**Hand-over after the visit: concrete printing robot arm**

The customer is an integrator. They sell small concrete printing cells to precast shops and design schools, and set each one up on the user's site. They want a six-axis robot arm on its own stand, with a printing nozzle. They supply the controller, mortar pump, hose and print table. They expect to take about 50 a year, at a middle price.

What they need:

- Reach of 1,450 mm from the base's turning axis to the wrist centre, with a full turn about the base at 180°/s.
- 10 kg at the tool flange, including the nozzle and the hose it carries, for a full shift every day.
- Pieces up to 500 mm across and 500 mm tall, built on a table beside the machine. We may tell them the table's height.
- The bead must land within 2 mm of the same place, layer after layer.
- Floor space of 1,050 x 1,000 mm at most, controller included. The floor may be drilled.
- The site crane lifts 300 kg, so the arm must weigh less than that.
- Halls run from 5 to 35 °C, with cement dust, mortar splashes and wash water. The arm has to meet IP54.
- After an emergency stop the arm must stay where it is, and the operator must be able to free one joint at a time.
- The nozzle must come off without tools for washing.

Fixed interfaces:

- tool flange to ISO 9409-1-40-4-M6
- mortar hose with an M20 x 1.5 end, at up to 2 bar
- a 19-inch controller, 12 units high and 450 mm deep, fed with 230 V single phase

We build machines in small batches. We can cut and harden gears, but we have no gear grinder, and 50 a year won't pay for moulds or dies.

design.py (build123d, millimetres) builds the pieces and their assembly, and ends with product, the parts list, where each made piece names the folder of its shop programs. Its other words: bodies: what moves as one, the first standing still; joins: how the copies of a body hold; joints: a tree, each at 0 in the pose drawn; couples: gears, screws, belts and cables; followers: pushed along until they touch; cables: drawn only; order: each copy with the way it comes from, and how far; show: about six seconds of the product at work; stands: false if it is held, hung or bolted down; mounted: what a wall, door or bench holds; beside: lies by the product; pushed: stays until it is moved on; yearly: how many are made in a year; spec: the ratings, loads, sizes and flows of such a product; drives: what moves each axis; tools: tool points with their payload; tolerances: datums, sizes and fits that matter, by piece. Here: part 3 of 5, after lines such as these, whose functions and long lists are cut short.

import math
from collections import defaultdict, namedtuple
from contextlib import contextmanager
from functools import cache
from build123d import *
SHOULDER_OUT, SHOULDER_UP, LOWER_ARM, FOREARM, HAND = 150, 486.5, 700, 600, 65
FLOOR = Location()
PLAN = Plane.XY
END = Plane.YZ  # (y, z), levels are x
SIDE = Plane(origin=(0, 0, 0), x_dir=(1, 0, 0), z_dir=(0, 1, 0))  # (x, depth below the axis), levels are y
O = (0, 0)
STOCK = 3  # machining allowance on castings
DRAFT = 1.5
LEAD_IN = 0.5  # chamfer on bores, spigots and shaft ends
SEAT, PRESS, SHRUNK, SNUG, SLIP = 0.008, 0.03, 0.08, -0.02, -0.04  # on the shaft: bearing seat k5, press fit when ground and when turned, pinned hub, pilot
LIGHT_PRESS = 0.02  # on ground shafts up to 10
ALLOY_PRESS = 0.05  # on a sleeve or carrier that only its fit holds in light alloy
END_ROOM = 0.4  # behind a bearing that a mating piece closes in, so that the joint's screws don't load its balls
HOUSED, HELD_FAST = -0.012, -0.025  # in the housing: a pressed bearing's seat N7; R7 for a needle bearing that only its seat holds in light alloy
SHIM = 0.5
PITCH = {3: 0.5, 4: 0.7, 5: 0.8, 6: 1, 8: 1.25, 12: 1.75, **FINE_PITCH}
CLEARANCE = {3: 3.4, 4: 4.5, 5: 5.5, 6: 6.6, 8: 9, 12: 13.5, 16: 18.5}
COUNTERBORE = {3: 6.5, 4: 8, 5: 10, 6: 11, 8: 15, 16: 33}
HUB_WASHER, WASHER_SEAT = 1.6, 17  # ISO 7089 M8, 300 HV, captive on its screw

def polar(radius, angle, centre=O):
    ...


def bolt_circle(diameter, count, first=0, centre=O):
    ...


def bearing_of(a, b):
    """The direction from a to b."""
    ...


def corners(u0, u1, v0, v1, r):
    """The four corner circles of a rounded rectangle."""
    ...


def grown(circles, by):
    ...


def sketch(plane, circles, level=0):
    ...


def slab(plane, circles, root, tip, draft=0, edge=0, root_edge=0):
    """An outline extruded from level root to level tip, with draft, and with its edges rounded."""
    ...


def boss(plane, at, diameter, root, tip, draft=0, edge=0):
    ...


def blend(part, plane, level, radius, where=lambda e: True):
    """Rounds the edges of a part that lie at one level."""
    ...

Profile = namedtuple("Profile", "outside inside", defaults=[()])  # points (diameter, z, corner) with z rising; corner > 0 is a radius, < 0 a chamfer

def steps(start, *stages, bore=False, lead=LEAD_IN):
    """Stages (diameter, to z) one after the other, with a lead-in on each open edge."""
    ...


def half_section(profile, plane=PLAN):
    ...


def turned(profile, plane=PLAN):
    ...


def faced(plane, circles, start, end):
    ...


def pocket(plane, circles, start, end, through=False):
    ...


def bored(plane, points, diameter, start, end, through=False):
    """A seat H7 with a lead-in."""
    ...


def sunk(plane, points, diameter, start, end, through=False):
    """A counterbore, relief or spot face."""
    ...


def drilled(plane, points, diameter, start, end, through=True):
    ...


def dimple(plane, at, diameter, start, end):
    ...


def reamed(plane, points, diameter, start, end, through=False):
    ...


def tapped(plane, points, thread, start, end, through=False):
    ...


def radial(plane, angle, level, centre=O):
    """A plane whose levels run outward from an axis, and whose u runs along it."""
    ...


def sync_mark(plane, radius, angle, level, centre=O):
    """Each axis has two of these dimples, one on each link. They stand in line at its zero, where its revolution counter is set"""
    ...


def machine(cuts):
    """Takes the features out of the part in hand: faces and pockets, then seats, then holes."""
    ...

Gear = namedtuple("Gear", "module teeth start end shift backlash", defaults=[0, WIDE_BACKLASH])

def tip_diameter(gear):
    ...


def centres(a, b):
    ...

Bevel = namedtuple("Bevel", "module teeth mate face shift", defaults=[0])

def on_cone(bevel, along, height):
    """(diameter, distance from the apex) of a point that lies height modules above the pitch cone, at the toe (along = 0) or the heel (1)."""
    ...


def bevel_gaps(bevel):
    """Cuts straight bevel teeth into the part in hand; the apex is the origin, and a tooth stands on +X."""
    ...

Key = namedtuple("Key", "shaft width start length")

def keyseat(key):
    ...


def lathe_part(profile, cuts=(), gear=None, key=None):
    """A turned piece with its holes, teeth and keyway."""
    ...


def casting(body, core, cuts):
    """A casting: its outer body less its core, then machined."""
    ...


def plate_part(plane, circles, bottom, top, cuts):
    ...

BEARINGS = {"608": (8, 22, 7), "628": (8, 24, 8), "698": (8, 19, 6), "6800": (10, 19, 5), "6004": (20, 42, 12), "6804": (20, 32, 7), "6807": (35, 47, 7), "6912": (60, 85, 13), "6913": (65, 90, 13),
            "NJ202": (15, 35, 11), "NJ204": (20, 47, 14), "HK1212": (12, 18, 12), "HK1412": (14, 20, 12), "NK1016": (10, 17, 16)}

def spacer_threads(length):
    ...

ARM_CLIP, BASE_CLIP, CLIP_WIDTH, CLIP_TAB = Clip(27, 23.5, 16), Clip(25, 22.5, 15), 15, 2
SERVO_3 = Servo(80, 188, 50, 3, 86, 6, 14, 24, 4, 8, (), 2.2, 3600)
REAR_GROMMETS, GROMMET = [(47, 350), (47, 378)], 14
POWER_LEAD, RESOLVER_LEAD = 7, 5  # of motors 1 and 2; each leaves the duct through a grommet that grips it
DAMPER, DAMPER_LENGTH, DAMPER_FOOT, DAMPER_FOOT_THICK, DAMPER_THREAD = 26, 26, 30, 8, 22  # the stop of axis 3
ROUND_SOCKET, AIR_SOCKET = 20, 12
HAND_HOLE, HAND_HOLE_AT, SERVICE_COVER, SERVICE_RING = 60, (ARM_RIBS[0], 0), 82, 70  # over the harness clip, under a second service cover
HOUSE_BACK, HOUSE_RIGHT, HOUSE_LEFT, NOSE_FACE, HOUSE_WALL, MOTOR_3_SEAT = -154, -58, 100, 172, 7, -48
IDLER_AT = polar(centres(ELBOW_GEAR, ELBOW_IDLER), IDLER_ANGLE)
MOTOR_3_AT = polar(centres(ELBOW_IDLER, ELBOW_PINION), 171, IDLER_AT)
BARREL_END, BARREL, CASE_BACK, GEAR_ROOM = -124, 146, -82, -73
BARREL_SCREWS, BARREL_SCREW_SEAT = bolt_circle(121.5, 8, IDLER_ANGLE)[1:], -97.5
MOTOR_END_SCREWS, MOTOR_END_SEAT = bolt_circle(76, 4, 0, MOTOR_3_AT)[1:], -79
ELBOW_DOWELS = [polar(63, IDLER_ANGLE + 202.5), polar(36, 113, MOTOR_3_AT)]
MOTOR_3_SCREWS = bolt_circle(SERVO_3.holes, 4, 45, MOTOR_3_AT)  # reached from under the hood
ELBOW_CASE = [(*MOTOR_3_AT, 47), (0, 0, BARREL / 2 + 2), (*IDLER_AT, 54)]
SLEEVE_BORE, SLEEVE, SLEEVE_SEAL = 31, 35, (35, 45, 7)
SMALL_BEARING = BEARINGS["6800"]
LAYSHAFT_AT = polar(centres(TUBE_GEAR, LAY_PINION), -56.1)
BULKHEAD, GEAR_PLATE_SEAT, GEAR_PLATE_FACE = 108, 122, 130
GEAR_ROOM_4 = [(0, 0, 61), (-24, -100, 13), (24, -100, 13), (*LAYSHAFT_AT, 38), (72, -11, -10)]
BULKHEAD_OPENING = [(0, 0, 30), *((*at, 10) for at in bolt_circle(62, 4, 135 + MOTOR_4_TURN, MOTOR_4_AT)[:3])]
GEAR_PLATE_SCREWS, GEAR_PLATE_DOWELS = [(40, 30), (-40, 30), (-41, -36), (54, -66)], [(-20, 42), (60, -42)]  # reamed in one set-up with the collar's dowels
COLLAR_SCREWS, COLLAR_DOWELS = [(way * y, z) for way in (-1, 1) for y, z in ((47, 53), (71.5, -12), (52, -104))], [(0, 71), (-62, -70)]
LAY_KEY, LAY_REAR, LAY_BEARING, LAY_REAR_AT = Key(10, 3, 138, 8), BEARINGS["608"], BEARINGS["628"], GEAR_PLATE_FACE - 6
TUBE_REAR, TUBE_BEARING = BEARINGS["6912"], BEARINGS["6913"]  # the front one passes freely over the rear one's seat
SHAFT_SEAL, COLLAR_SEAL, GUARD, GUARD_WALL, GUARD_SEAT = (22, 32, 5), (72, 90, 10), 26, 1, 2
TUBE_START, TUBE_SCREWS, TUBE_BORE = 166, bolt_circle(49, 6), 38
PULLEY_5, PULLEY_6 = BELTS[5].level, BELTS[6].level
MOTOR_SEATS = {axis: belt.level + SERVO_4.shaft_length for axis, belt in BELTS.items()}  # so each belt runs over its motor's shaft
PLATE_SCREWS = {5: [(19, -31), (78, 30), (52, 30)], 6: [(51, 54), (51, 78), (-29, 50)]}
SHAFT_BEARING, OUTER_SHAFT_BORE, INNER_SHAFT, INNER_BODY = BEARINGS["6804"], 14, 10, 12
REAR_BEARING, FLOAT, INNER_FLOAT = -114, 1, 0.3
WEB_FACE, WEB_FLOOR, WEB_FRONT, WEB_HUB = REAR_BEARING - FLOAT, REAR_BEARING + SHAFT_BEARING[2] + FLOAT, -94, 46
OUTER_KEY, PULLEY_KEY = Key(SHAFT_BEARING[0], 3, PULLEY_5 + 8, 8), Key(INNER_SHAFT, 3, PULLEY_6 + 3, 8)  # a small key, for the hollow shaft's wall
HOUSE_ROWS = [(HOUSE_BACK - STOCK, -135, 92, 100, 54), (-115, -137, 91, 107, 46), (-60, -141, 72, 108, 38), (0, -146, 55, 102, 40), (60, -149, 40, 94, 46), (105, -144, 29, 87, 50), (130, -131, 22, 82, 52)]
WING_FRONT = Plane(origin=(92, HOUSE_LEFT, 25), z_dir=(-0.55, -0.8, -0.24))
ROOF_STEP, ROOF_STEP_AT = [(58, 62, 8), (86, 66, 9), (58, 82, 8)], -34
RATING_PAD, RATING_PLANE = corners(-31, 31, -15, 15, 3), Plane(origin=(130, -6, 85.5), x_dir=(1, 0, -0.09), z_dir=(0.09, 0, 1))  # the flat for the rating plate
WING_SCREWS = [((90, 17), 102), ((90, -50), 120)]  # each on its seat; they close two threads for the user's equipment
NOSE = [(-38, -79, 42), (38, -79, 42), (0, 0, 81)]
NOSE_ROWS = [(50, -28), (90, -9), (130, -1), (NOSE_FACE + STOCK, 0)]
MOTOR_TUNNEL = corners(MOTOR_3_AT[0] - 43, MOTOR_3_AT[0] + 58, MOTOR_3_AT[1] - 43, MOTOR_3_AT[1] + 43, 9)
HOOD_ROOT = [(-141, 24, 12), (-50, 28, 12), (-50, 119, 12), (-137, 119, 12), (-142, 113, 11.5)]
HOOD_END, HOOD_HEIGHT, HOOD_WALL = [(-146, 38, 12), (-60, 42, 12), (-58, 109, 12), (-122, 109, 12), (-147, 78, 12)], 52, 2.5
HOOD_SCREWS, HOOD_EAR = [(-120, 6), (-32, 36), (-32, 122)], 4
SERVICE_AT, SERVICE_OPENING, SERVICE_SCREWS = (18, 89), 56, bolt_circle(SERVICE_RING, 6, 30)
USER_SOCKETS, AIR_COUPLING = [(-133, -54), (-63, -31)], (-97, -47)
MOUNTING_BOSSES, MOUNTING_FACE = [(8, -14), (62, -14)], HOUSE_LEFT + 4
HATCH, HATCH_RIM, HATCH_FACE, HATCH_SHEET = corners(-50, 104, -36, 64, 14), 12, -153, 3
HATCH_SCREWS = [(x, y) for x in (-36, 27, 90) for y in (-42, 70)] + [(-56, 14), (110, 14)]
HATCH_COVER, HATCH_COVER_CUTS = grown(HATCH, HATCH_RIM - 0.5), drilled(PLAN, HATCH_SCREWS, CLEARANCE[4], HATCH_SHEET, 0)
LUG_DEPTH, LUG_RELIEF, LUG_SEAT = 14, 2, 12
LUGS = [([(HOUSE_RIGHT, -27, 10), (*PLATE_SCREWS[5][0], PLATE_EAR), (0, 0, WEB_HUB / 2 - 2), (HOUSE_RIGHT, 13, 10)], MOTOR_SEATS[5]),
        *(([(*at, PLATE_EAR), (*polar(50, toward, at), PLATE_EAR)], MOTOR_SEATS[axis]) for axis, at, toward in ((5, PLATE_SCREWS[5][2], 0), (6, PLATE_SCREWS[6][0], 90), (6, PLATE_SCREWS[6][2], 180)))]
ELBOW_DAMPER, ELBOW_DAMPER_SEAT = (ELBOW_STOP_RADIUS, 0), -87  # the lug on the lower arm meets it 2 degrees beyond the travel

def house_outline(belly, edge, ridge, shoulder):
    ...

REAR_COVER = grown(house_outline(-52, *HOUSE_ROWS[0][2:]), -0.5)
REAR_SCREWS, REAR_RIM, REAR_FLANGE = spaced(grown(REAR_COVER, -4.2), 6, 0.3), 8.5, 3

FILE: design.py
LEFT_PADS = [grown(HOOD_ROOT, 0.5), [(*SERVICE_AT, SERVICE_COVER / 2 + 1)], [(*USER_SOCKETS[0], 17), (*USER_SOCKETS[1], 17)], *([(*at, 7.5)] for at in HOOD_SCREWS)]

ELBOW_HOUSING_CUTS = (
    # nose
    faced(END, grown(NOSE, 1), NOSE_FACE + STOCK + 1, NOSE_FACE) + pocket(END, GEAR_ROOM_4, NOSE_FACE, GEAR_PLATE_SEAT) + tapped(END, COLLAR_SCREWS, 8, NOSE_FACE, NOSE_FACE - 18)
    + reamed(END, COLLAR_DOWELS, 6, NOSE_FACE, NOSE_FACE - 9) + reamed(END, GEAR_PLATE_DOWELS, 6, GEAR_PLATE_SEAT, GEAR_PLATE_SEAT - 9)
    + [cut for at, seat in WING_SCREWS for cut in sunk(END, [at], 13, seat + 20, seat)]
    # back
    + faced(END, corners(-62, 106, -140, 108, 6), HOUSE_BACK - STOCK - 1, HOUSE_BACK) + tapped(END, REAR_SCREWS, 4, HOUSE_BACK, HOUSE_BACK + 9)
    + [cut for axis, seat in MOTOR_SEATS.items() for cut in sunk(END, PLATE_SCREWS[axis], 18, seat - STOCK - 1, seat)]
    + sunk(END, [O], WEB_HUB + 4, WEB_FACE - STOCK - 1, WEB_FACE) + bored(END, [O], SHAFT_BEARING[1], WEB_FACE, WEB_FLOOR) + bored(END, [O], GUARD + 0.1, WEB_FLOOR, WEB_FRONT + 1, True)
    # belly
    + faced(PLAN, grown(HATCH, HATCH_RIM + 1), HATCH_FACE - STOCK - 1, HATCH_FACE) + tapped(PLAN, HATCH_SCREWS, 4, HATCH_FACE, HATCH_FACE + 8.5)
    # right side
    + pocket(SIDE, grown(ELBOW_CASE, 2), HOUSE_RIGHT - 16, HOUSE_RIGHT) + bored(SIDE, [O], SLEEVE, HOUSE_RIGHT, MOTOR_3_SEAT + STOCK + 1, True)
    + bored(SIDE, [IDLER_AT], SMALL_BEARING[1], HOUSE_RIGHT, HOUSE_RIGHT + 5) + sunk(SIDE, [IDLER_AT], 16, HOUSE_RIGHT + 5, HOUSE_RIGHT + 6)
    + bored(SIDE, [MOTOR_3_AT], SERVO_3.spigot, HOUSE_RIGHT, MOTOR_3_SEAT + STOCK + 1, True) + tapped(SIDE, BARREL_SCREWS + MOTOR_END_SCREWS + MOTOR_3_SCREWS, 6, HOUSE_RIGHT, MOTOR_3_SEAT + STOCK, True)
    + reamed(SIDE, ELBOW_DOWELS, 6, HOUSE_RIGHT, MOTOR_3_SEAT + STOCK, True)
    + sunk(SIDE, [ELBOW_DAMPER], 34, ELBOW_DAMPER_SEAT - STOCK - 1, ELBOW_DAMPER_SEAT) + tapped(SIDE, [ELBOW_DAMPER], 12, ELBOW_DAMPER_SEAT, ELBOW_DAMPER_SEAT + DAMPER_THREAD)
    # left side
    + faced(SIDE, [(-140, -58, 20), (-64, -34, 22), (22, 89, 44), (-34, 124, 12), (-146, 122, 14)], MOUNTING_FACE + 1, HOUSE_LEFT)
    + sunk(SIDE, MOTOR_3_SCREWS, 22, MOTOR_3_SEAT + STOCK + 1, MOTOR_3_SEAT)
    + tapped(SIDE, HOOD_SCREWS + [(u + SERVICE_AT[0], v + SERVICE_AT[1]) for u, v in SERVICE_SCREWS], 4, HOUSE_LEFT, HOUSE_LEFT - 10, True)
    + tapped(SIDE, USER_SOCKETS, ROUND_SOCKET, HOUSE_LEFT, HOUSE_LEFT - 10, True) + tapped(SIDE, [AIR_COUPLING], AIR_SOCKET, HOUSE_LEFT, HOUSE_LEFT - 10, True)
    + tapped(SIDE, MOUNTING_BOSSES, 8, MOUNTING_FACE, MOUNTING_FACE - 8))
ELBOW_HOUSING_HOLES = (tapped(END, GEAR_PLATE_SCREWS, 5, GEAR_PLATE_SEAT, BULKHEAD, True) + [cut for at, seat in WING_SCREWS for cut in tapped(END, [at], 5, seat, seat - 9)]
                       + [cut for axis, seat in MOTOR_SEATS.items() for cut in tapped(END, PLATE_SCREWS[axis], 5, seat, seat + LUG_DEPTH, True)])


@cache
def elbow_housing_body():
    with BuildPart() as body:
        loft([sketch(END, house_outline(*row), x) for x, *row in HOUSE_ROWS])
        split(bisect_by=WING_FRONT)
        loft([sketch(END, grown(NOSE, by), x) for x, by in NOSE_ROWS])
        add([slab(END, ROOF_STEP, -120, ROOF_STEP_AT, edge=2), slab(RATING_PLANE, RATING_PAD, -7, 0, edge=1)])
        add(slab(SIDE, ELBOW_CASE, -30, HOUSE_RIGHT - STOCK))
        add([slab(SIDE, circles, HOUSE_LEFT - 9, MOUNTING_FACE) for circles in LEFT_PADS])
        add([boss(SIDE, at, 26, HOUSE_LEFT - 5, MOUNTING_FACE, 10, edge=2) for at in MOUNTING_BOSSES])
        add(slab(PLAN, grown(HATCH, HATCH_RIM), HATCH_FACE + 22, HATCH_FACE - STOCK))
        add(boss(SIDE, ELBOW_DAMPER, 32, HOUSE_RIGHT + 5, ELBOW_DAMPER_SEAT - STOCK, 2))
    return body.part


@cache
def elbow_housing_core():
    with BuildPart() as core:
        loft([sketch(END, grown(house_outline(*row), -HOUSE_WALL), x) for x, *row in HOUSE_ROWS])
        split(bisect_by=WING_FRONT.offset(HOUSE_WALL))
        split(bisect_by=END.offset(HOUSE_BACK + HOUSE_WALL + 0.5))
        split(bisect_by=END.offset(BULKHEAD), keep=Keep.BOTTOM)
        add(slab(SIDE, MOTOR_TUNNEL, MOTOR_3_SEAT + STOCK, MOUNTING_FACE + 1))
        add(slab(SIDE, [(*MOTOR_3_AT, 70), (0, 0, BARREL / 2 + 1)], HOUSE_RIGHT, MOTOR_3_SEAT + STOCK), mode=Mode.SUBTRACT)
        add(slab(SIDE, corners(MOTOR_3_AT[0] - 42.5, MOTOR_3_AT[0] + 42.5, MOTOR_3_AT[1] - 42.5, MOTOR_3_AT[1] + 42.5, 8.5), MOTOR_3_SEAT - 1, MOTOR_3_SEAT + STOCK + 1))
        add([boss(SIDE, at, 18, HOUSE_RIGHT, MOTOR_3_SEAT + STOCK) for at in MOTOR_3_SCREWS], mode=Mode.SUBTRACT)
        add([slab(END, circles, seat + LUG_RELIEF, seat + LUG_DEPTH) for circles, seat in LUGS], mode=Mode.SUBTRACT)
        add([boss(END, at, LUG_SEAT, seat + LUG_RELIEF, seat - STOCK) for axis, seat in MOTOR_SEATS.items() for at in PLATE_SCREWS[axis]], mode=Mode.SUBTRACT)
        add(boss(END, O, WEB_HUB, WEB_FRONT, WEB_FACE - STOCK), mode=Mode.SUBTRACT)
        add(boss(END, O, GUARD - 2 * STOCK, WEB_FRONT + 1, WEB_FACE - STOCK - 1))
        add(slab(PLAN, HATCH, HATCH_FACE + 26, HATCH_FACE - STOCK - 1))
        add([boss(SIDE, at, 20, HOUSE_LEFT, HOUSE_LEFT - 10) for at in MOUNTING_BOSSES], mode=Mode.SUBTRACT)
        add([boss(END, at, 14, seat, seat - 15) for at, seat in WING_SCREWS], mode=Mode.SUBTRACT)
        add(slab(END, grown(REAR_COVER, -REAR_RIM), HOUSE_BACK + 14, HOUSE_BACK - STOCK - 1))
        add(slab(END, BULKHEAD_OPENING, BULKHEAD - 4, NOSE_FACE))
        add(slab(END, grown(GEAR_ROOM_4, -STOCK), GEAR_PLATE_SEAT + STOCK, NOSE_FACE + STOCK + 1))
        add(boss(SIDE, SERVICE_AT, SERVICE_OPENING, HOUSE_LEFT - 20, MOUNTING_FACE + 1))
    return core.part


def make_elbow_housing():
    return casting(elbow_housing_body(), elbow_housing_core(), ELBOW_HOUSING_CUTS + ELBOW_HOUSING_HOLES)


def make_motor_hood():
    with BuildPart() as outside:
        loft([sketch(PLAN, HOOD_ROOT), sketch(PLAN, HOOD_END, HOOD_HEIGHT)], ruled=True)
        blend(outside.part, PLAN, HOOD_HEIGHT, 5)
    with BuildPart() as hood:
        add(outside.part)
        add([slab(PLAN, [(*at, 6.5), (*polar(9, bearing_of(at, (-100, 76)), at), 6.5)], 0, HOOD_EAR) for at in HOOD_SCREWS])
        loft([sketch(PLAN, grown(HOOD_ROOT, -HOOD_WALL), -0.1), sketch(PLAN, grown(HOOD_END, -HOOD_WALL - 0.5), HOOD_HEIGHT - HOOD_WALL - 0.5)], ruled=True, mode=Mode.SUBTRACT)
        machine(drilled(PLAN, HOOD_SCREWS, CLEARANCE[4], HOOD_EAR, 0) + sunk(PLAN, HOOD_SCREWS, COUNTERBORE[4], 12, HOOD_EAR))
    return hood.part


def make_hatch_cover():
    return plate_part(PLAN, HATCH_COVER, 0, HATCH_SHEET, HATCH_COVER_CUTS)


def make_rear_cover():
    with BuildPart() as cover:
        add(slab(PLAN, REAR_COVER, 0, -REAR_FLANGE, edge=1))
        add(slab(PLAN, grown(REAR_COVER, -REAR_RIM - 0.5), -REAR_FLANGE + 1, -7, edge=2))
        add(slab(PLAN, grown(REAR_COVER, -REAR_RIM - 2.6), 0, -4.5), mode=Mode.SUBTRACT)
        machine(drilled(PLAN, REAR_SCREWS, CLEARANCE[4], -REAR_FLANGE, 0))
    return cover.part


SERVICE_LID = Profile(steps(-3, (SERVICE_OPENING - 3, 0), (SERVICE_COVER, 7), lead=1), steps(-3, (0, 3), (SERVICE_OPENING, 7), bore=True, lead=1))
SERVICE_LID_CUTS = sunk(PLAN, SERVICE_SCREWS, COUNTERBORE[4], 7, 4) + drilled(PLAN, SERVICE_SCREWS, CLEARANCE[4], 4, 0)


def make_service_cover():
    return lathe_part(SERVICE_LID, SERVICE_LID_CUTS)


# ================================================================ collar and forearm tube
COLLAR_FACE, COLLAR_SEAT, COLLAR_END, TUBE_END, FRONT_BEARING = 194, 188, 305, 468, 279
CARRIER, CARRIER_START, CARRIER_END = 86, 449, TUBE_END - 0.2  # the carrier is pressed home on the tube's shoulder, and the fork seats on the tube alone
WRIST_SCREWS, WRIST_DOWELS = [(a * 40, b * 31) for a in (-1, 1) for b in (-1, 1)], [(0, -52), (0, 52)]
COLLAR_CORE, SYNC_4 = 79, 180
LAY_FLOOR = NOSE_FACE + LAY_BEARING[2] + END_ROOM  # the layshaft's bearings slide in their seats, between the floors in gear plate and collar
COLLAR_CUTS = (faced(END, grown(NOSE, 1), NOSE_FACE - STOCK - 1, NOSE_FACE) + bored(END, [O], TUBE_REAR[1] + HOUSED, NOSE_FACE, NOSE_FACE + TUBE_REAR[2])
               + bored(END, [LAYSHAFT_AT], LAY_BEARING[1], NOSE_FACE, LAY_FLOOR) + sunk(END, [LAYSHAFT_AT], 20, LAY_FLOOR, NOSE_FACE + LAY_BEARING[2] + 1)
               + reamed(END, COLLAR_DOWELS, 6, NOSE_FACE, NOSE_FACE + 9)
               + drilled(END, COLLAR_SCREWS, CLEARANCE[8], NOSE_FACE, COLLAR_FACE) + faced(END, [(0, 0, 56)], COLLAR_END + STOCK + 1, COLLAR_END)
               + bored(END, [O], TUBE_BEARING[1] + HOUSED, COLLAR_END, FRONT_BEARING) + sunk(END, COLLAR_SCREWS, COUNTERBORE[8], COLLAR_FACE + 4, COLLAR_SEAT))
COLLAR_HOLES = sync_mark(END, 53.5, SYNC_4, COLLAR_END - 4)
TUBE_SHOULDER, TUBE_STEP, FLARE = FRONT_BEARING + TUBE_BEARING[2], COLLAR_END + 1, 125
FOREARM_TUBE = Profile(steps(TUBE_START, (TUBE_REAR[0] + SEAT, NOSE_FACE + TUBE_REAR[2] + 1), (TUBE_BEARING[0] - 2, FRONT_BEARING - 1), (TUBE_BEARING[0] + SEAT, TUBE_STEP))[:-1]
                       + [(TUBE_BEARING[0] + SEAT, TUBE_STEP), (106, TUBE_STEP, -1), (96, 432, 30), (FLARE, 458, 12), (FLARE, TUBE_END, -0.5)],
                       steps(TUBE_START, (TUBE_BORE, COLLAR_END + 16), (CARRIER - 4, CARRIER_START), (CARRIER, TUBE_END), bore=True))
SEAL_RING = Profile(steps(TUBE_SHOULDER, (COLLAR_SEAL[0], TUBE_STEP), lead=0.8), steps(TUBE_SHOULDER, (TUBE_BEARING[0] + SEAT - PRESS, TUBE_STEP), bore=True))  # the lip runs on it
FOREARM_TUBE_HOLES = sync_mark(PLAN, 53, SYNC_4, TUBE_STEP + 5)
FOREARM_TUBE_CUTS = tapped(PLAN, TUBE_SCREWS, 5, TUBE_START, TUBE_START + 13) + tapped(PLAN, WRIST_SCREWS, 6, TUBE_END, TUBE_END - 14) + reamed(PLAN, WRIST_DOWELS, 6, TUBE_END, TUBE_END - 9)
CARRIER_BEARING = 455
CARRIER_FACE, KEEPER_SHEET, BEARING_KEEPER, CARRIER_SCREWS = CARRIER_BEARING + SHAFT_BEARING[2], 2, [(0, 0, 27)], bolt_circle(43, 3, 60)  # the keeper holds the outer ring on its shoulder
BEARING_KEEPER_CUTS = drilled(PLAN, CARRIER_SCREWS, CLEARANCE[4], KEEPER_SHEET, 0) + drilled(PLAN, [O], 29, KEEPER_SHEET, 0)
SHAFT_CARRIER = Profile(steps(CARRIER_START, (CARRIER + ALLOY_PRESS, CARRIER_END)), steps(CARRIER_START, (SHAFT_SEAL[1], CARRIER_BEARING - 1), (29, CARRIER_BEARING), (SHAFT_BEARING[1], CARRIER_FACE), (76, CARRIER_END), bore=True))


@cache
def collar_body():
    with BuildPart() as body:
        add(slab(END, NOSE, NOSE_FACE - STOCK, COLLAR_FACE, DRAFT, edge=4))
        add(turned(Profile([(128, COLLAR_FACE - 2), (128, COLLAR_FACE - 0.5), (118, COLLAR_FACE + 0.5, 4), (106, COLLAR_END + STOCK)]), END))
    return body.part


@cache
def collar_core():
    waist = steps(NOSE_FACE - STOCK - 1, (COLLAR_CORE, COLLAR_FACE + 2), (94, FRONT_BEARING - 12), (COLLAR_CORE, COLLAR_END + STOCK + 1), lead=4)[1:-1]
    return turned(Profile(waist), END).fuse(boss(END, O, COLLAR_CORE, NOSE_FACE - STOCK - 1, COLLAR_END + STOCK + 1))


def make_collar():
    return casting(collar_body(), collar_core(), COLLAR_CUTS + COLLAR_HOLES)


def make_forearm_tube():
    return lathe_part(FOREARM_TUBE, FOREARM_TUBE_CUTS + FOREARM_TUBE_HOLES)


def make_seal_ring():
    return lathe_part(SEAL_RING)


def make_shaft_carrier():
    return lathe_part(SHAFT_CARRIER, CARRIER_CUTS)


def make_bearing_keeper():
    return plate_part(PLAN, BEARING_KEEPER, 0, KEEPER_SHEET, BEARING_KEEPER_CUTS)


# ---------------------------------------------------------------- coaxial shafts and the spur stage in the wrist's neck
OUTER_PINION, INNER_PINION = Gear(1, 30, 470, 480), Gear(1, 30, 482, 490)
TILT_GEAR, TURN_GEAR = Gear(1, 42, 471, 479), Gear(1, 42, 482, 490)
PINION_OFFSET, NECK_FLOOR, HEAD_BEARING, TAIL_BEARING = centres(OUTER_PINION, TILT_GEAR), 493, BEARINGS["NK1016"], BEARINGS["608"]
OUTER_STUB, PINION_SCREW_AT, INNER_KEY, BEVEL_KEY = 18, 465.5, Key(INNER_SHAFT, 3, INNER_PINION.start - 1, 8), Key(TAIL_BEARING[0], 2, FOREARM - NECK_FLOOR + 4, 16)
# The outer shaft is cut from hollow shafting that is sold hardened and ground; the lips of its seals run on that skin.
OUTER_SHAFT = Profile(steps(PULLEY_5 + 6, (20 + SEAT, REAR_BEARING + SHAFT_BEARING[2]), (SHAFT_SEAL[0], CARRIER_BEARING), (20 + SEAT, CARRIER_BEARING + 7), (OUTER_STUB + PRESS, OUTER_PINION.end - 6)),
                      steps(PULLEY_5 + 6, (OUTER_SHAFT_BORE, OUTER_PINION.end - 6), bore=True, lead=0))
INNER_ROD = Profile(steps(PULLEY_6 + 0.3, (INNER_SHAFT + SEAT, PULLEY_5 + SMALL_BEARING[2]), (INNER_BODY, OUTER_PINION.end - SMALL_BEARING[2]), (INNER_SHAFT + SEAT, INNER_PINION.end), lead=0.3))
INNER_ROD_HOLES = tapped(PLAN, [O], 4, PULLEY_6 + 0.3, PULLEY_6 + 11)
OUTER_DRIVER = Profile(steps(CARRIER_BEARING + 7, (23.5, CARRIER_BEARING + 7.5), (27, OUTER_PINION.start), (tip_diameter(OUTER_PINION), OUTER_PINION.end), lead=0.3),
                       steps(CARRIER_BEARING + 7, (OUTER_STUB, OUTER_PINION.end - 6), (16, OUTER_PINION.end - 5), (SMALL_BEARING[1], OUTER_PINION.end), bore=True, lead=0.3))
OUTER_DRIVER_CUTS = tapped(END, [(0, PINION_SCREW_AT)], 4, 13.5, OUTER_STUB / 2 - 0.5, True)
CARRIER_CUTS = tapped(PLAN, CARRIER_SCREWS, 4, CARRIER_FACE, CARRIER_FACE - 9.5) + drilled(END, [(0, PINION_SCREW_AT)], 3, CARRIER / 2, 37)  # the cross hole lets the key reach that set screw
INNER_DRIVER = Profile(steps(OUTER_PINION.end, (14.5, INNER_PINION.start), (tip_diameter(INNER_PINION), INNER_PINION.end), lead=0.3), steps(OUTER_PINION.end, (INNER_SHAFT + SEAT - LIGHT_PRESS, INNER_PINION.end), bore=True, lead=0.3))
TILT_WHEEL = Profile(steps(TILT_GEAR.start, (tip_diameter(TILT_GEAR), TILT_GEAR.end), (18, NECK_FLOOR - 3), (12.5, NECK_FLOOR), lead=0.3), steps(TILT_GEAR.start, (BEVEL_KEY.shaft + SEAT - LIGHT_PRESS, NECK_FLOOR), bore=True, lead=0.3))
TURN_WHEEL = Profile(steps(TILT_GEAR.start, (18, TURN_GEAR.start), (tip_diameter(TURN_GEAR), TURN_GEAR.end), (12.5, NECK_FLOOR), lead=0.3), TILT_WHEEL.inside)


def make_outer_shaft():
    return lathe_part(OUTER_SHAFT, keyseat(OUTER_KEY))


def make_inner_shaft():
    return lathe_part(INNER_ROD, keyseat(INNER_KEY) + keyseat(PULLEY_KEY) + INNER_ROD_HOLES)


def make_outer_pinion():
    return lathe_part(OUTER_DRIVER, OUTER_DRIVER_CUTS, OUTER_PINION)


def make_inner_pinion():
    return lathe_part(INNER_DRIVER, gear=INNER_PINION, key=INNER_KEY)


def make_tilt_wheel():
    return lathe_part(TILT_WHEEL, gear=TILT_GEAR, key=BEVEL_KEY)


def make_turn_wheel():
    return lathe_part(TURN_WHEEL, gear=TURN_GEAR, key=BEVEL_KEY)


# ================================================================ wrist; its origin is where axes 4, 5 and 6 meet
FORK_BACK, NECK_END, PINION_SEAT, SCALLOP_SEAT = TUBE_END - FOREARM, NECK_FLOOR - FOREARM, -46, -104
FORK_ROWS = [(FORK_BACK - STOCK, 62.5, 62, 2.05), (-106, 63.5, 58, 2.3), (-70, 60, 51, 2.8), (-35, 54, 46, 3), (0, 44, 42, 3)]  # x, half width, half height, fullness
CHEEK_RADIUS, CHEEK_FACE, CROWN_FLOOR, CROWN_ROOM, FORK_GAP, CROTCH = 57, 46, 37, 88, 25.5, -68
TILT_BEARING, TILT_SEAL, FLANGE_BEARING, FLANGE_SEAL = BEARINGS["6807"], (35, 42, 4), BEARINGS["6004"], (25, 35, 4)
FORK_RIB, FORK_RIB_FACE = [(-106, 0, 22), (-60, 0, 22)], 66  # along the left cheek; its cover runs on over the cap and ends in a round hub
CHEEK_COVER, CHEEK_COVER_FACE, CHEEK_HUB, CHEEK_SCREWS = [(-106, 0, 17), (0, 0, 21)], 69, 48, [(-100, 0), (-66, 0)]
CAP_SCREWS, TRUNNION_SCREWS, CROWN_SCREWS = bolt_circle(96, 5), bolt_circle(28, 4, 45), bolt_circle(28, 8, 22.5)
PINION_PLACES, KEEPER_SCREWS = [(way * PINION_OFFSET, 0) for way in (1, -1)], [(way * PINION_OFFSET, 14) for way in (1, -1)]
NECK_ROOM, HEAD_RELIEF = [(*at, 23) for at in PINION_PLACES], PINION_SEAT - HEAD_BEARING[2] - 1
FORK_SLOT = corners(CROTCH, CHEEK_RADIUS + 20, -FORK_GAP, FORK_GAP, 16)
SCALLOP, SCALLOP_FLOOR = [(SCALLOP_SEAT + 6, 35, 6), (-60, 40, 8), (-60, 66, 8), (SCALLOP_SEAT + 6, 68, 6)], 25
WRIST_FORK_CUTS = (faced(END, [(0, 0, 65)], FORK_BACK - STOCK - 1, FORK_BACK) + pocket(END, NECK_ROOM, FORK_BACK, NECK_END)
                   + bored(END, PINION_PLACES, TAIL_BEARING[1], NECK_END, NECK_END + TAIL_BEARING[2]) + [cut for at in PINION_PLACES for cut in dimple(END, at, HEAD_BEARING[1] + 1, NECK_END + TAIL_BEARING[2], HEAD_RELIEF)]
                   + bored(END, PINION_PLACES, HEAD_BEARING[1] + HELD_FAST, HEAD_RELIEF - 0.3, PINION_SEAT) + sunk(END, PINION_PLACES, 15.4, PINION_SEAT, -28) + tapped(END, KEEPER_SCREWS, 4, NECK_END, NECK_END + 9)
                   + drilled(END, WRIST_SCREWS, CLEARANCE[6], FORK_BACK, SCALLOP_SEAT) + reamed(END, WRIST_DOWELS, 6, FORK_BACK, FORK_BACK + 9)
                   + [cut for way in (1, -1) for cut in pocket(PLAN, FORK_SLOT, way * 60, -way * 0.5, True)
                      + pocket(PLAN, SCALLOP, way * 60, way * SCALLOP_FLOOR) + pocket(PLAN, [(x, -y, r) for x, y, r in SCALLOP[::-1]], way * 60, way * SCALLOP_FLOOR)
                      + sunk(SIDE, [O], 2 * CHEEK_RADIUS - 2, FORK_RIB_FACE + 4 if way > 0 else -62, way * CHEEK_FACE) + sunk(SIDE, [O], CROWN_ROOM, way * CHEEK_FACE, way * CROWN_FLOOR)
                      + bored(SIDE, [O], TILT_BEARING[1] + HOUSED, way * CROWN_FLOOR, way * (CROWN_FLOOR - 7)) + bored(SIDE, [O], TILT_SEAL[1], way * (CROWN_FLOOR - 7), way * (FORK_GAP - STOCK - 1), True)
                      + tapped(SIDE, CAP_SCREWS, 3, way * CHEEK_FACE, way * (CHEEK_FACE - 8))])
SYNC_5 = -90
WRIST_FORK_HOLES = sync_mark(SIDE, CHEEK_RADIUS, SYNC_5, -FORK_GAP - 3.5) + tapped(SIDE, CHEEK_SCREWS, 3, FORK_RIB_FACE, FORK_RIB_FACE - 7)
CAP_SEAT, CAP_FACE, CAP_TOP, CAP_BOSS, CAP_PILOT = 49, 57.5, 60, 46, CROWN_ROOM - 0.2
WRIST_CAP = Profile([(CAP_PILOT, CHEEK_FACE - 2, -0.3), (CAP_PILOT, CHEEK_FACE), (108.5, CHEEK_FACE), (105, CAP_FACE, 10), (CAP_BOSS, CAP_FACE), (CAP_BOSS, CAP_TOP, -1)],
                    [(CROWN_ROOM - 2, CHEEK_FACE - 2), (CROWN_ROOM - 2, 48), (43, 53.5), (40, 57), (0, 57), (0, CAP_TOP)])
WRIST_CAP_CUTS = sunk(PLAN, CAP_SCREWS, COUNTERBORE[3], CAP_FACE, CAP_SEAT) + drilled(PLAN, CAP_SCREWS, CLEARANCE[3], CAP_SEAT, CHEEK_FACE)


def oval(x, half_width, half_height, fullness):
    swell = lambda t: math.copysign(abs(t) ** (2 / fullness), t)
    return Face(Wire([Edge.make_spline([(x, half_width * swell(c), half_height * swell(s)) for c, s in bolt_circle(2, 24, 7.5)], periodic=True)]))


@cache
def wrist_fork_body():
    with BuildPart() as body:
        loft([oval(*row) for row in FORK_ROWS])
        barrel = [(2 * CHEEK_RADIUS - 6, -CHEEK_FACE - STOCK), (2 * CHEEK_RADIUS, -FORK_GAP - 6, 60), (2 * CHEEK_RADIUS, FORK_GAP + 6, 60), (2 * CHEEK_RADIUS - 6, CHEEK_FACE + STOCK)]
        add(turned(Profile(barrel), SIDE))
        add(slab(SIDE, FORK_RIB, 40, FORK_RIB_FACE, 8, edge=3))
    return body.part


@cache
def wrist_fork_core():
    return Compound([slab(PLAN, grown(FORK_SLOT, -STOCK), -60, 60), slab(END, grown(NECK_ROOM, -STOCK), FORK_BACK - STOCK - 1, NECK_END - STOCK + 1)])


def make_wrist_fork():
    return casting(wrist_fork_body(), wrist_fork_core(), WRIST_FORK_CUTS + WRIST_FORK_HOLES)


def make_wrist_cap():
    return lathe_part(WRIST_CAP, WRIST_CAP_CUTS)


def make_cheek_cover():
    """It lies on the rib, and its skirt reaches down to the cap."""
    skirt, wall = CAP_FACE + 0.5, 2
    with BuildPart() as cover:
        add([slab(PLAN, CHEEK_COVER, skirt, CHEEK_COVER_FACE, edge=1), boss(PLAN, O, CHEEK_HUB + 2 * wall, skirt, CHEEK_COVER_FACE - 4, edge=1), boss(PLAN, O, CHEEK_HUB, skirt, CHEEK_COVER_FACE + 1, edge=1.5)])
        add([slab(PLAN, grown(CHEEK_COVER, -wall), skirt, FORK_RIB_FACE), boss(PLAN, O, CAP_BOSS + 1, skirt, CAP_TOP + 1), boss(PLAN, O, CHEEK_HUB - 2 * wall, skirt, FORK_RIB_FACE),
             slab(PLAN, corners(FORK_BACK, 5 - CHEEK_RADIUS, -30, 30, 1), skirt, FORK_RIB_FACE)], mode=Mode.SUBTRACT)
        machine(sunk(PLAN, CHEEK_SCREWS, COUNTERBORE[3], CHEEK_COVER_FACE, FORK_RIB_FACE + 1.5) + drilled(PLAN, CHEEK_SCREWS, CLEARANCE[3], CHEEK_COVER_FACE, FORK_RIB_FACE))
    return cover.part


# ---------------------------------------------------------------- bevel gears, lapped in pairs by a gear maker
BEVEL_PINION, CROWN, MITRE = Bevel(1, 12, 84, 12, 0.4), Bevel(1, 84, 12, 12, -0.4), Bevel(1.5, 22, 22, 7.5)
# Once the bearings are preloaded, each crown wheel and each mitre wheel is set into mesh by a shim of its own.
CROWN_SEAT, CROWN_BACK, CROWN_BORE, CROWN_SPIGOT, SPIGOT_TIP = 48, 52, 14, 19, 46
MITRE_FRONT, MITRE_BACK, MITRE_END, MITRE_BORE, MITRE_FLAT = 12.4, 18.5, 21.5, 12, 5  # the mitre wheels sit on squares, with retaining compound
FLAT_GAP = 0.1  # the square's ground corners centre the wheel; the compound fills this gap at each flat
CROWN_SHIM = [(0, 0, 18.5)]
CROWN_SHIM_CUTS = drilled(PLAN, CROWN_SCREWS, CLEARANCE[4], SHIM, 0) + drilled(PLAN, [O], CROWN_SPIGOT + 0.5, SHIM, 0)


def make_bevel_pinion():
    teeth = [on_cone(BEVEL_PINION, 0, -1.4), on_cone(BEVEL_PINION, 0, 1), on_cone(BEVEL_PINION, 1, 1), on_cone(BEVEL_PINION, 1, -0.2)]
    shank = steps(43, (12.4, -PINION_SEAT - 0.5), (HEAD_BEARING[0], -NECK_END - TAIL_BEARING[2]), (TAIL_BEARING[0] + SEAT, FOREARM - TILT_GEAR.start), lead=0.3)
    with BuildPart() as pinion:
        revolve(half_section(Profile(teeth + [shank[0][:2], *shank[1:]])), Axis.Z)
        bevel_gaps(BEVEL_PINION)
        machine(keyseat(BEVEL_KEY))
    return pinion.part


def make_crown_wheel():
    seat, back, tip = (level - PINION_OFFSET for level in (CROWN_SEAT, CROWN_BACK, SPIGOT_TIP))
    outside = [on_cone(CROWN, 0, 1), on_cone(CROWN, 1, 1), (82.5, 11), (40, back)]
    inside = [on_cone(CROWN, 0, -3), (54, seat), (CROWN_SPIGOT + SNUG, seat), (CROWN_SPIGOT + SNUG, tip, -0.3), (CROWN_BORE, tip), (CROWN_BORE, back)]
    with BuildPart() as wheel:
        revolve(half_section(Profile(outside, inside)), Axis.Z)
        bevel_gaps(CROWN)
        machine(drilled(PLAN, CROWN_SCREWS, CLEARANCE[4], back, seat))
    return wheel.part


def make_crown_shim():
    return plate_part(PLAN, CROWN_SHIM, 0, SHIM, CROWN_SHIM_CUTS)


def make_mitre_wheel():
    outside = [(20.2, MITRE_FRONT), on_cone(MITRE, 0, 1), on_cone(MITRE, 1, 1), (28.5, MITRE_BACK), (19.9, MITRE_BACK), (19.9, MITRE_END, -0.3)]
    with BuildPart() as wheel:
        revolve(half_section(Profile(outside, steps(MITRE_FRONT, (MITRE_BORE + 0.03, MITRE_END), bore=True, lead=0.3))), Axis.Z)
        bevel_gaps(MITRE)
        with Locations((0, 0, MITRE_FRONT)), PolarLocations(MITRE_FLAT + FLAT_GAP, 4):
            Box(1.2, 7, MITRE_END - MITRE_FRONT - 0.5, align=(Align.MIN, Align.CENTER, Align.MIN))
    return wheel.part

# ---------------------------------------------------------------- tilting body, its trunnions, and the tool flange
TILT_RADIUS, TILT_HALF, TILT_FRONT, TILT_NOSE, TILT_BELLY, GEAR_CAVITY, TRUNNION_PILOT = 52, 25, 49, 55.5, 38, 19, 21
# One shim beside the sleeve preloads the flange's bearings back to back; a second, under the retainer, lets it clamp their outer rings on the seat's floor.
FLANGE_BEARINGS = (MITRE_BACK + SHIM, 38)
TILT_OUTLINE = [(0, 0, TILT_RADIUS), (TILT_FRONT - 2, -27.4, 2), (TILT_FRONT - 2, 27.4, 2), (35, TILT_BELLY - 2, 2), (-35, TILT_BELLY - 2, 2)]
TILT_PLUG = radial(SIDE, -131, 0)
TILT_COVER, TILT_COVER_THICK, TILT_COVER_SCREWS = corners(-29, 29, -24, 24, 5), 3, [(a * 24, b * 18) for a in (-1, 1) for b in (-1, 1)]  # the mitre wheel goes in under it
TILT_COVER_CUTS = drilled(PLAN, TILT_COVER_SCREWS, CLEARANCE[4], TILT_COVER_THICK, 0)
RETAINER, RETAINER_SCREWS, RETAINER_SEAT, SYNC_6 = corners(-TILT_HALF, TILT_HALF, -27, 27, 3), [(a * 20, b * 21.5) for a in (-1, 1) for b in (-1, 1)], TILT_NOSE - 2.5, 90
RETAINER_CUTS = (bored(END, [O], FLANGE_SEAL[1], TILT_NOSE, TILT_NOSE - FLANGE_SEAL[2]) + sunk(END, [O], FLANGE_SEAL[1] - 2, TILT_NOSE - FLANGE_SEAL[2], TILT_FRONT, True)
                 + bored(END, [O], FLANGE_BEARING[1], TILT_FRONT, FLANGE_BEARINGS[1] + FLANGE_BEARING[2] + SHIM)
                 + sunk(END, RETAINER_SCREWS, COUNTERBORE[4], TILT_NOSE, RETAINER_SEAT) + drilled(END, RETAINER_SCREWS, CLEARANCE[4], RETAINER_SEAT, TILT_FRONT))
RETAINER_HOLES = sync_mark(END, 27, SYNC_6, (TILT_FRONT + TILT_NOSE) / 2)
TILT_BODY_CUTS = (bored(END, [O], FLANGE_BEARING[1], TILT_FRONT, FLANGE_BEARINGS[0]) + sunk(END, [O], 2 * GEAR_CAVITY - 0.5, FLANGE_BEARINGS[0], 11, True) + tapped(END, RETAINER_SCREWS, 4, TILT_FRONT, TILT_FRONT - 10)
                  + pocket(PLAN, corners(-GEAR_CAVITY, GEAR_CAVITY - 1, -GEAR_CAVITY, GEAR_CAVITY, 6.1), -TILT_BELLY, GEAR_CAVITY) + tapped(PLAN, TILT_COVER_SCREWS, 4, -TILT_BELLY, 8 - TILT_BELLY)
                  + [cut for way, holes in ((1, CROWN_SCREWS), (-1, TRUNNION_SCREWS))
                     for cut in bored(SIDE, [O], TRUNNION_PILOT, way * TILT_HALF, way * (GEAR_CAVITY - 1), True) + tapped(SIDE, holes, 4, way * TILT_HALF, way * (GEAR_CAVITY - 2), True)])
TILT_BODY_HOLES = tapped(TILT_PLUG, [O], 8, TILT_RADIUS, 18, True) + sync_mark(SIDE, TILT_RADIUS, SYNC_5, 3.5 - TILT_HALF)
# The cross shaft runs through the body, so that its mitre wheel lies between a needle bearing in the right trunnion and a ball bearing in the left
CROSS_NEEDLES, CROSS_BEARING, TRUNNION_END, CROSS_STEM = BEARINGS["HK1412"], BEARINGS["698"], CROWN_FLOOR + 2, 9.8
CROSS_BEARING_AT = SPIGOT_TIP - 0.2 - CROSS_BEARING[2]
# A shim between each trunnion's shoulder and its inner ring preloads the two bearings, and centres the hand in the fork. It is sized before its bearing is pressed on.
LEFT_TRUNNION = Profile(steps(MITRE_END + 0.5, (TRUNNION_PILOT + SLIP, TILT_HALF), (TILT_BEARING[0] + SEAT, CROWN_FLOOR + SHIM), (38.5, CROWN_SEAT - SHIM), lead=0.3),
                        steps(MITRE_END + 0.5, (16, CROSS_BEARING_AT), (CROSS_BEARING[1], CROWN_SEAT - SHIM), bore=True, lead=0.3))
LEFT_TRUNNION_CUTS = drilled(PLAN, CROWN_SCREWS, CLEARANCE[4], CROWN_SEAT - SHIM, TILT_HALF)
RIGHT_TRUNNION = Profile(steps(MITRE_END + 0.5, (TRUNNION_PILOT + SLIP, TILT_HALF), (TILT_BEARING[0] + SEAT, CROWN_FLOOR + SHIM), (38.5, TRUNNION_END), lead=0.3),
                         steps(MITRE_END + 0.5, (16, TRUNNION_END - CROSS_NEEDLES[2]), (CROSS_NEEDLES[1] + HOUSED, TRUNNION_END), bore=True, lead=0.3))
RIGHT_TRUNNION_CUTS = drilled(PLAN, TRUNNION_SCREWS, CLEARANCE[4], TRUNNION_END, TILT_HALF)
# Each end screw clamps a solid stack of wheel, spacer, shim and inner rings against its shaft's shoulder; none of its pull crosses a ball.
STUB_END, CROSS_END = MITRE_FRONT + 0.3, 0.3 - CROSS_BEARING_AT - CROSS_BEARING[2]
STUB_FLATS = [cut for u, v in bolt_circle(2 * (MITRE_FLAT + 14), 4) for cut in pocket(PLAN, corners(u - 14, u + 14, v - 14, v + 14, 8.1), STUB_END, MITRE_END - 0.3)]
CROSS_SHAFT = Profile(steps(CROSS_END, (CROSS_BEARING[0] + SEAT, 2 * SHIM - CROSS_BEARING_AT), (CROSS_STEM, STUB_END), (MITRE_BORE + SEAT, MITRE_END), (CROSS_NEEDLES[0], TRUNNION_END + 1), (20, CROWN_SEAT - 4.5), (36, CROWN_SEAT - SHIM), lead=0.3),
                      steps(CROSS_END, (0, SPIGOT_TIP - 0.5), (CROWN_SPIGOT, CROWN_SEAT - SHIM), bore=True, lead=0.3))
CROSS_SHAFT_HOLES = tapped(PLAN, CROWN_SCREWS[::2], 4, CROWN_SEAT - SHIM, CROWN_SEAT - 4.5, True) + tapped(PLAN, [O], 4, CROSS_END, CROSS_END + 10)
CROSS_SPACER = Profile(steps(SHIM - CROSS_BEARING_AT, (14, MITRE_FRONT), lead=0.2), steps(SHIM - CROSS_BEARING_AT, (10, MITRE_FRONT), bore=True, lead=0.2))
FLANGE_DIAMETER, FLANGE_BACK, FLANGE_PILOT, FLANGE_SCREWS, FLANGE_DOWEL = 50, TILT_NOSE + 0.5, 25, bolt_circle(40, 4, 45), (20, 0)  # ISO 9409-1-40-4-M6
TOOL_FLANGE = Profile(steps(STUB_END, (MITRE_BORE + SEAT, MITRE_END + 0.3), (FLANGE_BEARING[0] + SEAT, FLANGE_BEARINGS[1] + FLANGE_BEARING[2]), (FLANGE_SEAL[0], FLANGE_BACK), (FLANGE_DIAMETER, HAND)),
                      [(0, STUB_END), (0, HAND - 6), (FLANGE_PILOT, HAND - 6), (FLANGE_PILOT, HAND, -LEAD_IN)])
TOOL_FLANGE_CUTS = STUB_FLATS + tapped(PLAN, [O], 5, STUB_END, STUB_END + 12) + tapped(PLAN, FLANGE_SCREWS, 6, HAND, FLANGE_BACK, True) + reamed(PLAN, [FLANGE_DOWEL], 6, HAND, FLANGE_BACK, True)
TOOL_FLANGE_HOLES = sync_mark(PLAN, FLANGE_DIAMETER / 2, SYNC_6 + 180, FLANGE_BACK + 3)


def flange_spacer(outside, bore, end):
    """The two between the flange's bearings"""
    start = FLANGE_BEARINGS[0] + FLANGE_BEARING[2]
    return Profile(steps(start, (outside, end), lead=0.2), steps(start, (bore, end), bore=True, lead=0.2))


BEARING_SLEEVE, FLANGE_SPACER = flange_spacer(FLANGE_BEARING[1] + SLIP, 36, FLANGE_BEARINGS[1] - SHIM), flange_spacer(26, FLANGE_BEARING[0] + 0.1, FLANGE_BEARINGS[1])


def make_tilt_body():
    return plate_part(SIDE, TILT_OUTLINE, -TILT_HALF, TILT_HALF, TILT_BODY_CUTS + TILT_BODY_HOLES)


def make_tilt_cover():
    return plate_part(PLAN, TILT_COVER, 0, TILT_COVER_THICK, TILT_COVER_CUTS)


def make_flange_retainer():
    return plate_part(END, RETAINER, TILT_FRONT, TILT_NOSE, RETAINER_CUTS + RETAINER_HOLES)


def make_left_trunnion():
    return lathe_part(LEFT_TRUNNION, LEFT_TRUNNION_CUTS)


def make_right_trunnion():
    return lathe_part(RIGHT_TRUNNION, RIGHT_TRUNNION_CUTS)


def make_cross_shaft():
    return lathe_part(CROSS_SHAFT, STUB_FLATS + CROSS_SHAFT_HOLES)


def make_cross_spacer():
    return lathe_part(CROSS_SPACER)


def make_tool_flange():
    return lathe_part(TOOL_FLANGE, TOOL_FLANGE_CUTS + TOOL_FLANGE_HOLES)


def make_bearing_sleeve():
    return lathe_part(BEARING_SLEEVE)


def make_flange_spacer():
    return lathe_part(FLANGE_SPACER)


# ================================================================ nozzle tool; levels are measured from the wrist centre
ADAPTER_FACE, NOZZLE_START, SPIGOT_END, NOZZLE_END, NOZZLE_SQUARE, SPIGOT, KNOB_AT, SPIGOT_FLAT = 76, 84, 134, 292, 32, 20, 118, 8.5
MORTAR_BORE, INLET_AT, TIP_SEAT, TIP_START = 16, 160, 22, NOZZLE_END - 50
TIP_NECK, TIP_STEP, TIP_RING, TIP_RING_AT, TIP_GROOVE = 20, TIP_START + 8, (18.5, 1), TIP_START + 3, 1.5  # the O-ring sits on a neck, and so clears the screw holes on its way in
TIP_SCREWS = (NOZZLE_END - 12, NOZZLE_END - 36)
KNOB_SIDE = Plane.XZ  # (x, level), levels run toward -y
TOOL_ADAPTER = Profile(steps(HAND - 4, (FLANGE_PILOT + SLIP, HAND), (FLANGE_DIAMETER + 2, ADAPTER_FACE), (28, NOZZLE_START), (SPIGOT + SLIP, SPIGOT_END)))
TOOL_ADAPTER_CUTS = (drilled(PLAN, FLANGE_SCREWS, CLEARANCE[6], HAND, ADAPTER_FACE) + reamed(PLAN, [FLANGE_DOWEL], 6, HAND, ADAPTER_FACE, True)
                     + pocket(KNOB_SIDE, corners(-13, 13, KNOB_AT - 7, KNOB_AT + 7, 4), -SPIGOT / 2 - 0.1, -SPIGOT_FLAT))
NOZZLE_BODY_CUTS = (bored(PLAN, [O], SPIGOT, NOZZLE_START, SPIGOT_END + 2) + bored(PLAN, [O], TIP_SEAT, NOZZLE_END, TIP_STEP) + bored(PLAN, [O], TIP_NECK, TIP_STEP, TIP_START)
                    + drilled(PLAN, [O], MORTAR_BORE, TIP_START, INLET_AT, False)
                    + tapped(KNOB_SIDE, [(0, KNOB_AT)], 6, -NOZZLE_SQUARE / 2, -SPIGOT_FLAT, True) + tapped(KNOB_SIDE, [(0, level) for level in TIP_SCREWS], 5, NOZZLE_SQUARE / 2, 9, True)
                    + tapped(END, [(0, INLET_AT)], 20, NOZZLE_SQUARE / 2, 4))
NOZZLE_TIP = Profile(steps(TIP_START, (TIP_NECK + SLIP, TIP_RING_AT - TIP_GROOVE / 2), (TIP_RING[0], TIP_RING_AT + TIP_GROOVE / 2), (TIP_NECK + SLIP, TIP_STEP + 0.3), (TIP_SEAT + SLIP, NOZZLE_END + 1), lead=0.2),
                     steps(TIP_START, (MORTAR_BORE, NOZZLE_END + 1), bore=True, lead=0.3))


def make_tool_adapter():
    return lathe_part(TOOL_ADAPTER, TOOL_ADAPTER_CUTS)


def make_nozzle_body():
    half = NOZZLE_SQUARE / 2
    return plate_part(PLAN, corners(-half, half, -half, half, 1), NOZZLE_START, NOZZLE_END, NOZZLE_BODY_CUTS)


def make_nozzle_tip():
    return lathe_part(NOZZLE_TIP)


def make_star_knob():
    """Its stud points to -z."""
    with BuildPart() as knob:
        revolve(half_section(Profile([(6, -12, -0.6), (6, 0), (18, 0), (20, 9), (48, 13, 2), (48, 24, 4)])), Axis.Z)
        with PolarLocations(27, 7):
            Cylinder(7, 60, mode=Mode.SUBTRACT)
    return knob.part


# ================================================================ the work: a vase, printed in layers of mortar
VASE_AT, VASE_LAYERS, LAYER, BEAD, VASE_WAIST, WAIST_HEIGHT, VASE_FLARE = (-745, -905), 28, 20, 30, 204, 310, 0.00066


def vase_radius(z):
    return VASE_WAIST + VASE_FLARE * (z - WAIST_HEIGHT) ** 2


def make_printed_vase():
    wall = lambda side: [(2 * vase_radius(k * LAYER / 2) + side * (BEAD + 6 if k % 2 else BEAD - 12), k * LAYER / 2, 7 * (k % 2)) for k in range(2 * VASE_LAYERS + 1)]
    return lathe_part(Profile(wall(1), wall(-1)))


# ================================================================ how it goes together
# Each fit() places copies of a piece on a body and adds a step to the order of assembly. Its way in is a
# distance along the copy's own z axis, a vector in the copy's own frame, or a list of such moves.
PIECES, PLACES, BODIES, JOINS, JOINTS, COUPLES, ORDER = {}, defaultdict(list), defaultdict(list), [], [], [], []
BENCHES = [ORDER]
FLIP = Rot(180, 0, 0)


def point(frame, *at):
    return [round(c, 3) for c in (frame * Pos(*at)).position]


def heading(frame, *way):
    return [round(c, 6) for c in (frame * Pos(*way)).position - frame.position]


def copy_of(name, body, place):
    PLACES[name].append(place)
    BODIES[body].append(f"{name}-{len(PLACES[name])}")
    return BODIES[body][-1]


def put(labels, frame=FLOOR, way=None):
    step = {"put": labels}
    if isinstance(way, list):
        step["path"] = [heading(frame, *move) for move in way]
    elif way:
        move = Vector(way) if isinstance(way, tuple) else Vector(0, 0, way)
        step.update({"from": heading(frame, *move.normalized()), "travel": move.length})
    BENCHES[-1].append(step)


def fit(name, body, places, way=None, pressed=None):
    places = places if isinstance(places, list) else [places]
    labels = [copy_of(name, body, place) for place in places]
    put(labels, places[0], way)
    JOINS.extend([label, pressed, "press"] for label in labels if pressed)
    return labels[0]


@contextmanager
def bench(name, frame, way):
    """What is fitted inside is built aside, and then goes in as one."""
    BENCHES.append([])
    yield
    ORDER.append({"group": name, "steps": BENCHES.pop()})
    put(["@" + name], frame, way)


def facing(frame, at, level, side=1):
    """A place on a frame with its z axis toward one side."""
    return frame * Pos(*at, level) * (FLIP if side < 0 else Location())


def standard(name, listed, **more):
    PIECES[name] = {"bought": listed, **more}
    return name


def bought(name, listed, material, finish, grams=None, holes=(), studs=()):
    """holes: its tapped holes; studs: its male threads, as (diameter, from z, to z)."""
    ends = lambda cut: {key: point(cut.plane.location, *cut.at, level) for key, level in (("from", cut.start), ("to", cut.end))}
    threads = [{"male": False, "d": cut.size, "pitch": PITCH[cut.size], **ends(cut)} for cut in holes]
    threads += [{"male": True, "d": d, "pitch": PITCH[d], "from": [0, 0, start], "to": [0, 0, end]} for d, start, end in studs]
    standard(name, listed, material=material, finish=finish, **({"grams": grams} if grams else {}), **({"threads": threads} if threads else {}))


def screws(kind, d, length, body, frame, points, level, side=1, way=None):
    norm = {"Cap screw": "ISO4762", "Button screw": "ISO7380", "Hex bolt": "ISO4017", "Set screw": "ISO4026"}[kind]
    return fit(standard(f"{kind} M{d}x{length}", f"{norm} M{d}x{length}", finish="zinc steel"), body, [facing(frame, at, level, side) for at in points], way or length + 3)


def hub_screws(length, frame, points, level, way):
    """Hard washers spread their pull on the lower arm's aluminium."""
    fit(standard("Washer M8", "ISO7089 M8"), "lower arm", [facing(frame, at, level, -1) for at in points], way)
    screws("Cap screw", 8, length, "lower arm", frame, points, level - HUB_WASHER, -1, way)


def end_screw(kind, d, body, frame, level):
    """With its large washer, on the end of a shaft that lies toward +z."""
    thick = {4: 1, 5: 1.2}[d]
    fit(standard(f"Washer {d}x{3 * d}", f"washer ISO 7093 {d + 0.3} x {3 * d} x {thick}", material="mild steel S235", finish="zinc steel"), body, facing(frame, O, level, -1), 20)
    screws(kind, d, 10, body, frame, [O], level - thick, -1, 25)


def shim(bore, outside, body, frame, level, way):
    fit(standard(f"Shim {bore}x{outside}", f"shim ring {'DIN 988 ' * (outside - bore > 5)}{bore} x {outside} x {SHIM}", material="steel DC01", finish="steel"), body, facing(frame, O, level), way)


def nuts(d, washer, frame, points, level, side=-1):
    """A washer and a nut."""
    fit(standard(f"Washer M{d}", f"ISO7089 M{d}"), "stand", [facing(frame, at, level, side) for at in points], 35)
    fit(standard(f"Nut M{d}", f"ISO4032 M{d}"), "stand", [facing(frame, at, level + side * washer, side) for at in points], 35)


def spacers(length, body, frame, points, level):
    """They hang from the level."""
    bought(f"Spacer M6x{length}", f"hexagon spacer M6 x {length}", "free-cutting steel 11SMnPb30", "zinc steel", holes=spacer_threads(length))
    fit(f"Spacer M6x{length}", body, [facing(frame, at, level, -1) for at in points], 20 + length)


def harness_clip(clip, body, frame, at, level, toward, screw_length, way=90):
    """It hangs from the level, and its loop lies toward a direction from its screw."""
    bought(f"Harness clip {clip.bore}", f"rubber-lined cable clip DIN 3016, {clip.bore} x {CLIP_WIDTH}", "stainless steel 304", "black rubber", clip.bore)
    fit(f"Harness clip {clip.bore}", body, frame * Pos(*at, level) * Rot(0, 0, toward + 90) * FLIP, way)
    screws("Button screw", 6, screw_length, body, frame, [at], level - CLIP_TAB, -1, 90)


def grommets(frame, points, level, side, wall):
    """One for a motor's power lead and one for its resolver's."""
    for name, bore, at in zip(("Grommet", "Small grommet"), (POWER_LEAD, RESOLVER_LEAD), points):
        bought(name, f"cable grommet {GROMMET} / {bore}", "rubber EPDM", "black rubber")
        fit(name, "turret", facing(frame, at, level, side), 15, wall)


def dampers(body, frame, points, level):
    fit("Damper", body, [facing(frame, at, level, -1) for at in points], 20)
    screws("Cap screw", 12, 45, body, frame, points, level - DAMPER_LENGTH, -1)


def dowels(d, length, body, frame, points, face, side, host, way=None):
    return fit(standard(f"Dowel {d}x{length}", f"ISO2338 {d}x{length}"), body, [facing(frame, at, face - side * length / 2, side) for at in points], way or length, host)


def locating_pins(d, length, body, frame, points, face, side, host, way=None):
    """A dowel sets the place and a diamond pin the angle: its lands stand square to the line between them, so their distance may scatter"""
    dowels(d, length, body, frame, points[:1], face, side, host, way)
    name = standard(f"Diamond pin {d}x{length}", f"diamond locating pin {d} x {length}, hardened and ground", material="bearing steel 100Cr6", finish="steel")
    fit(name, body, facing(frame * Pos(*points[1]) * Rot(0, 0, bearing_of(*points)), O, face - side * length / 2, side), way or length, host)


def spring_pin(servo, length, body, frame, level, *through):
    name = standard(f"Spring pin {servo.pin}x{length}", f"slotted spring pin ISO 8752 {servo.pin} x {length}", material="spring steel", finish="blackened steel")
    pin = fit(name, body, frame * END.location * Pos(0, level), length + 2)
    JOINS.extend([pin, other, "press"] for other in through)
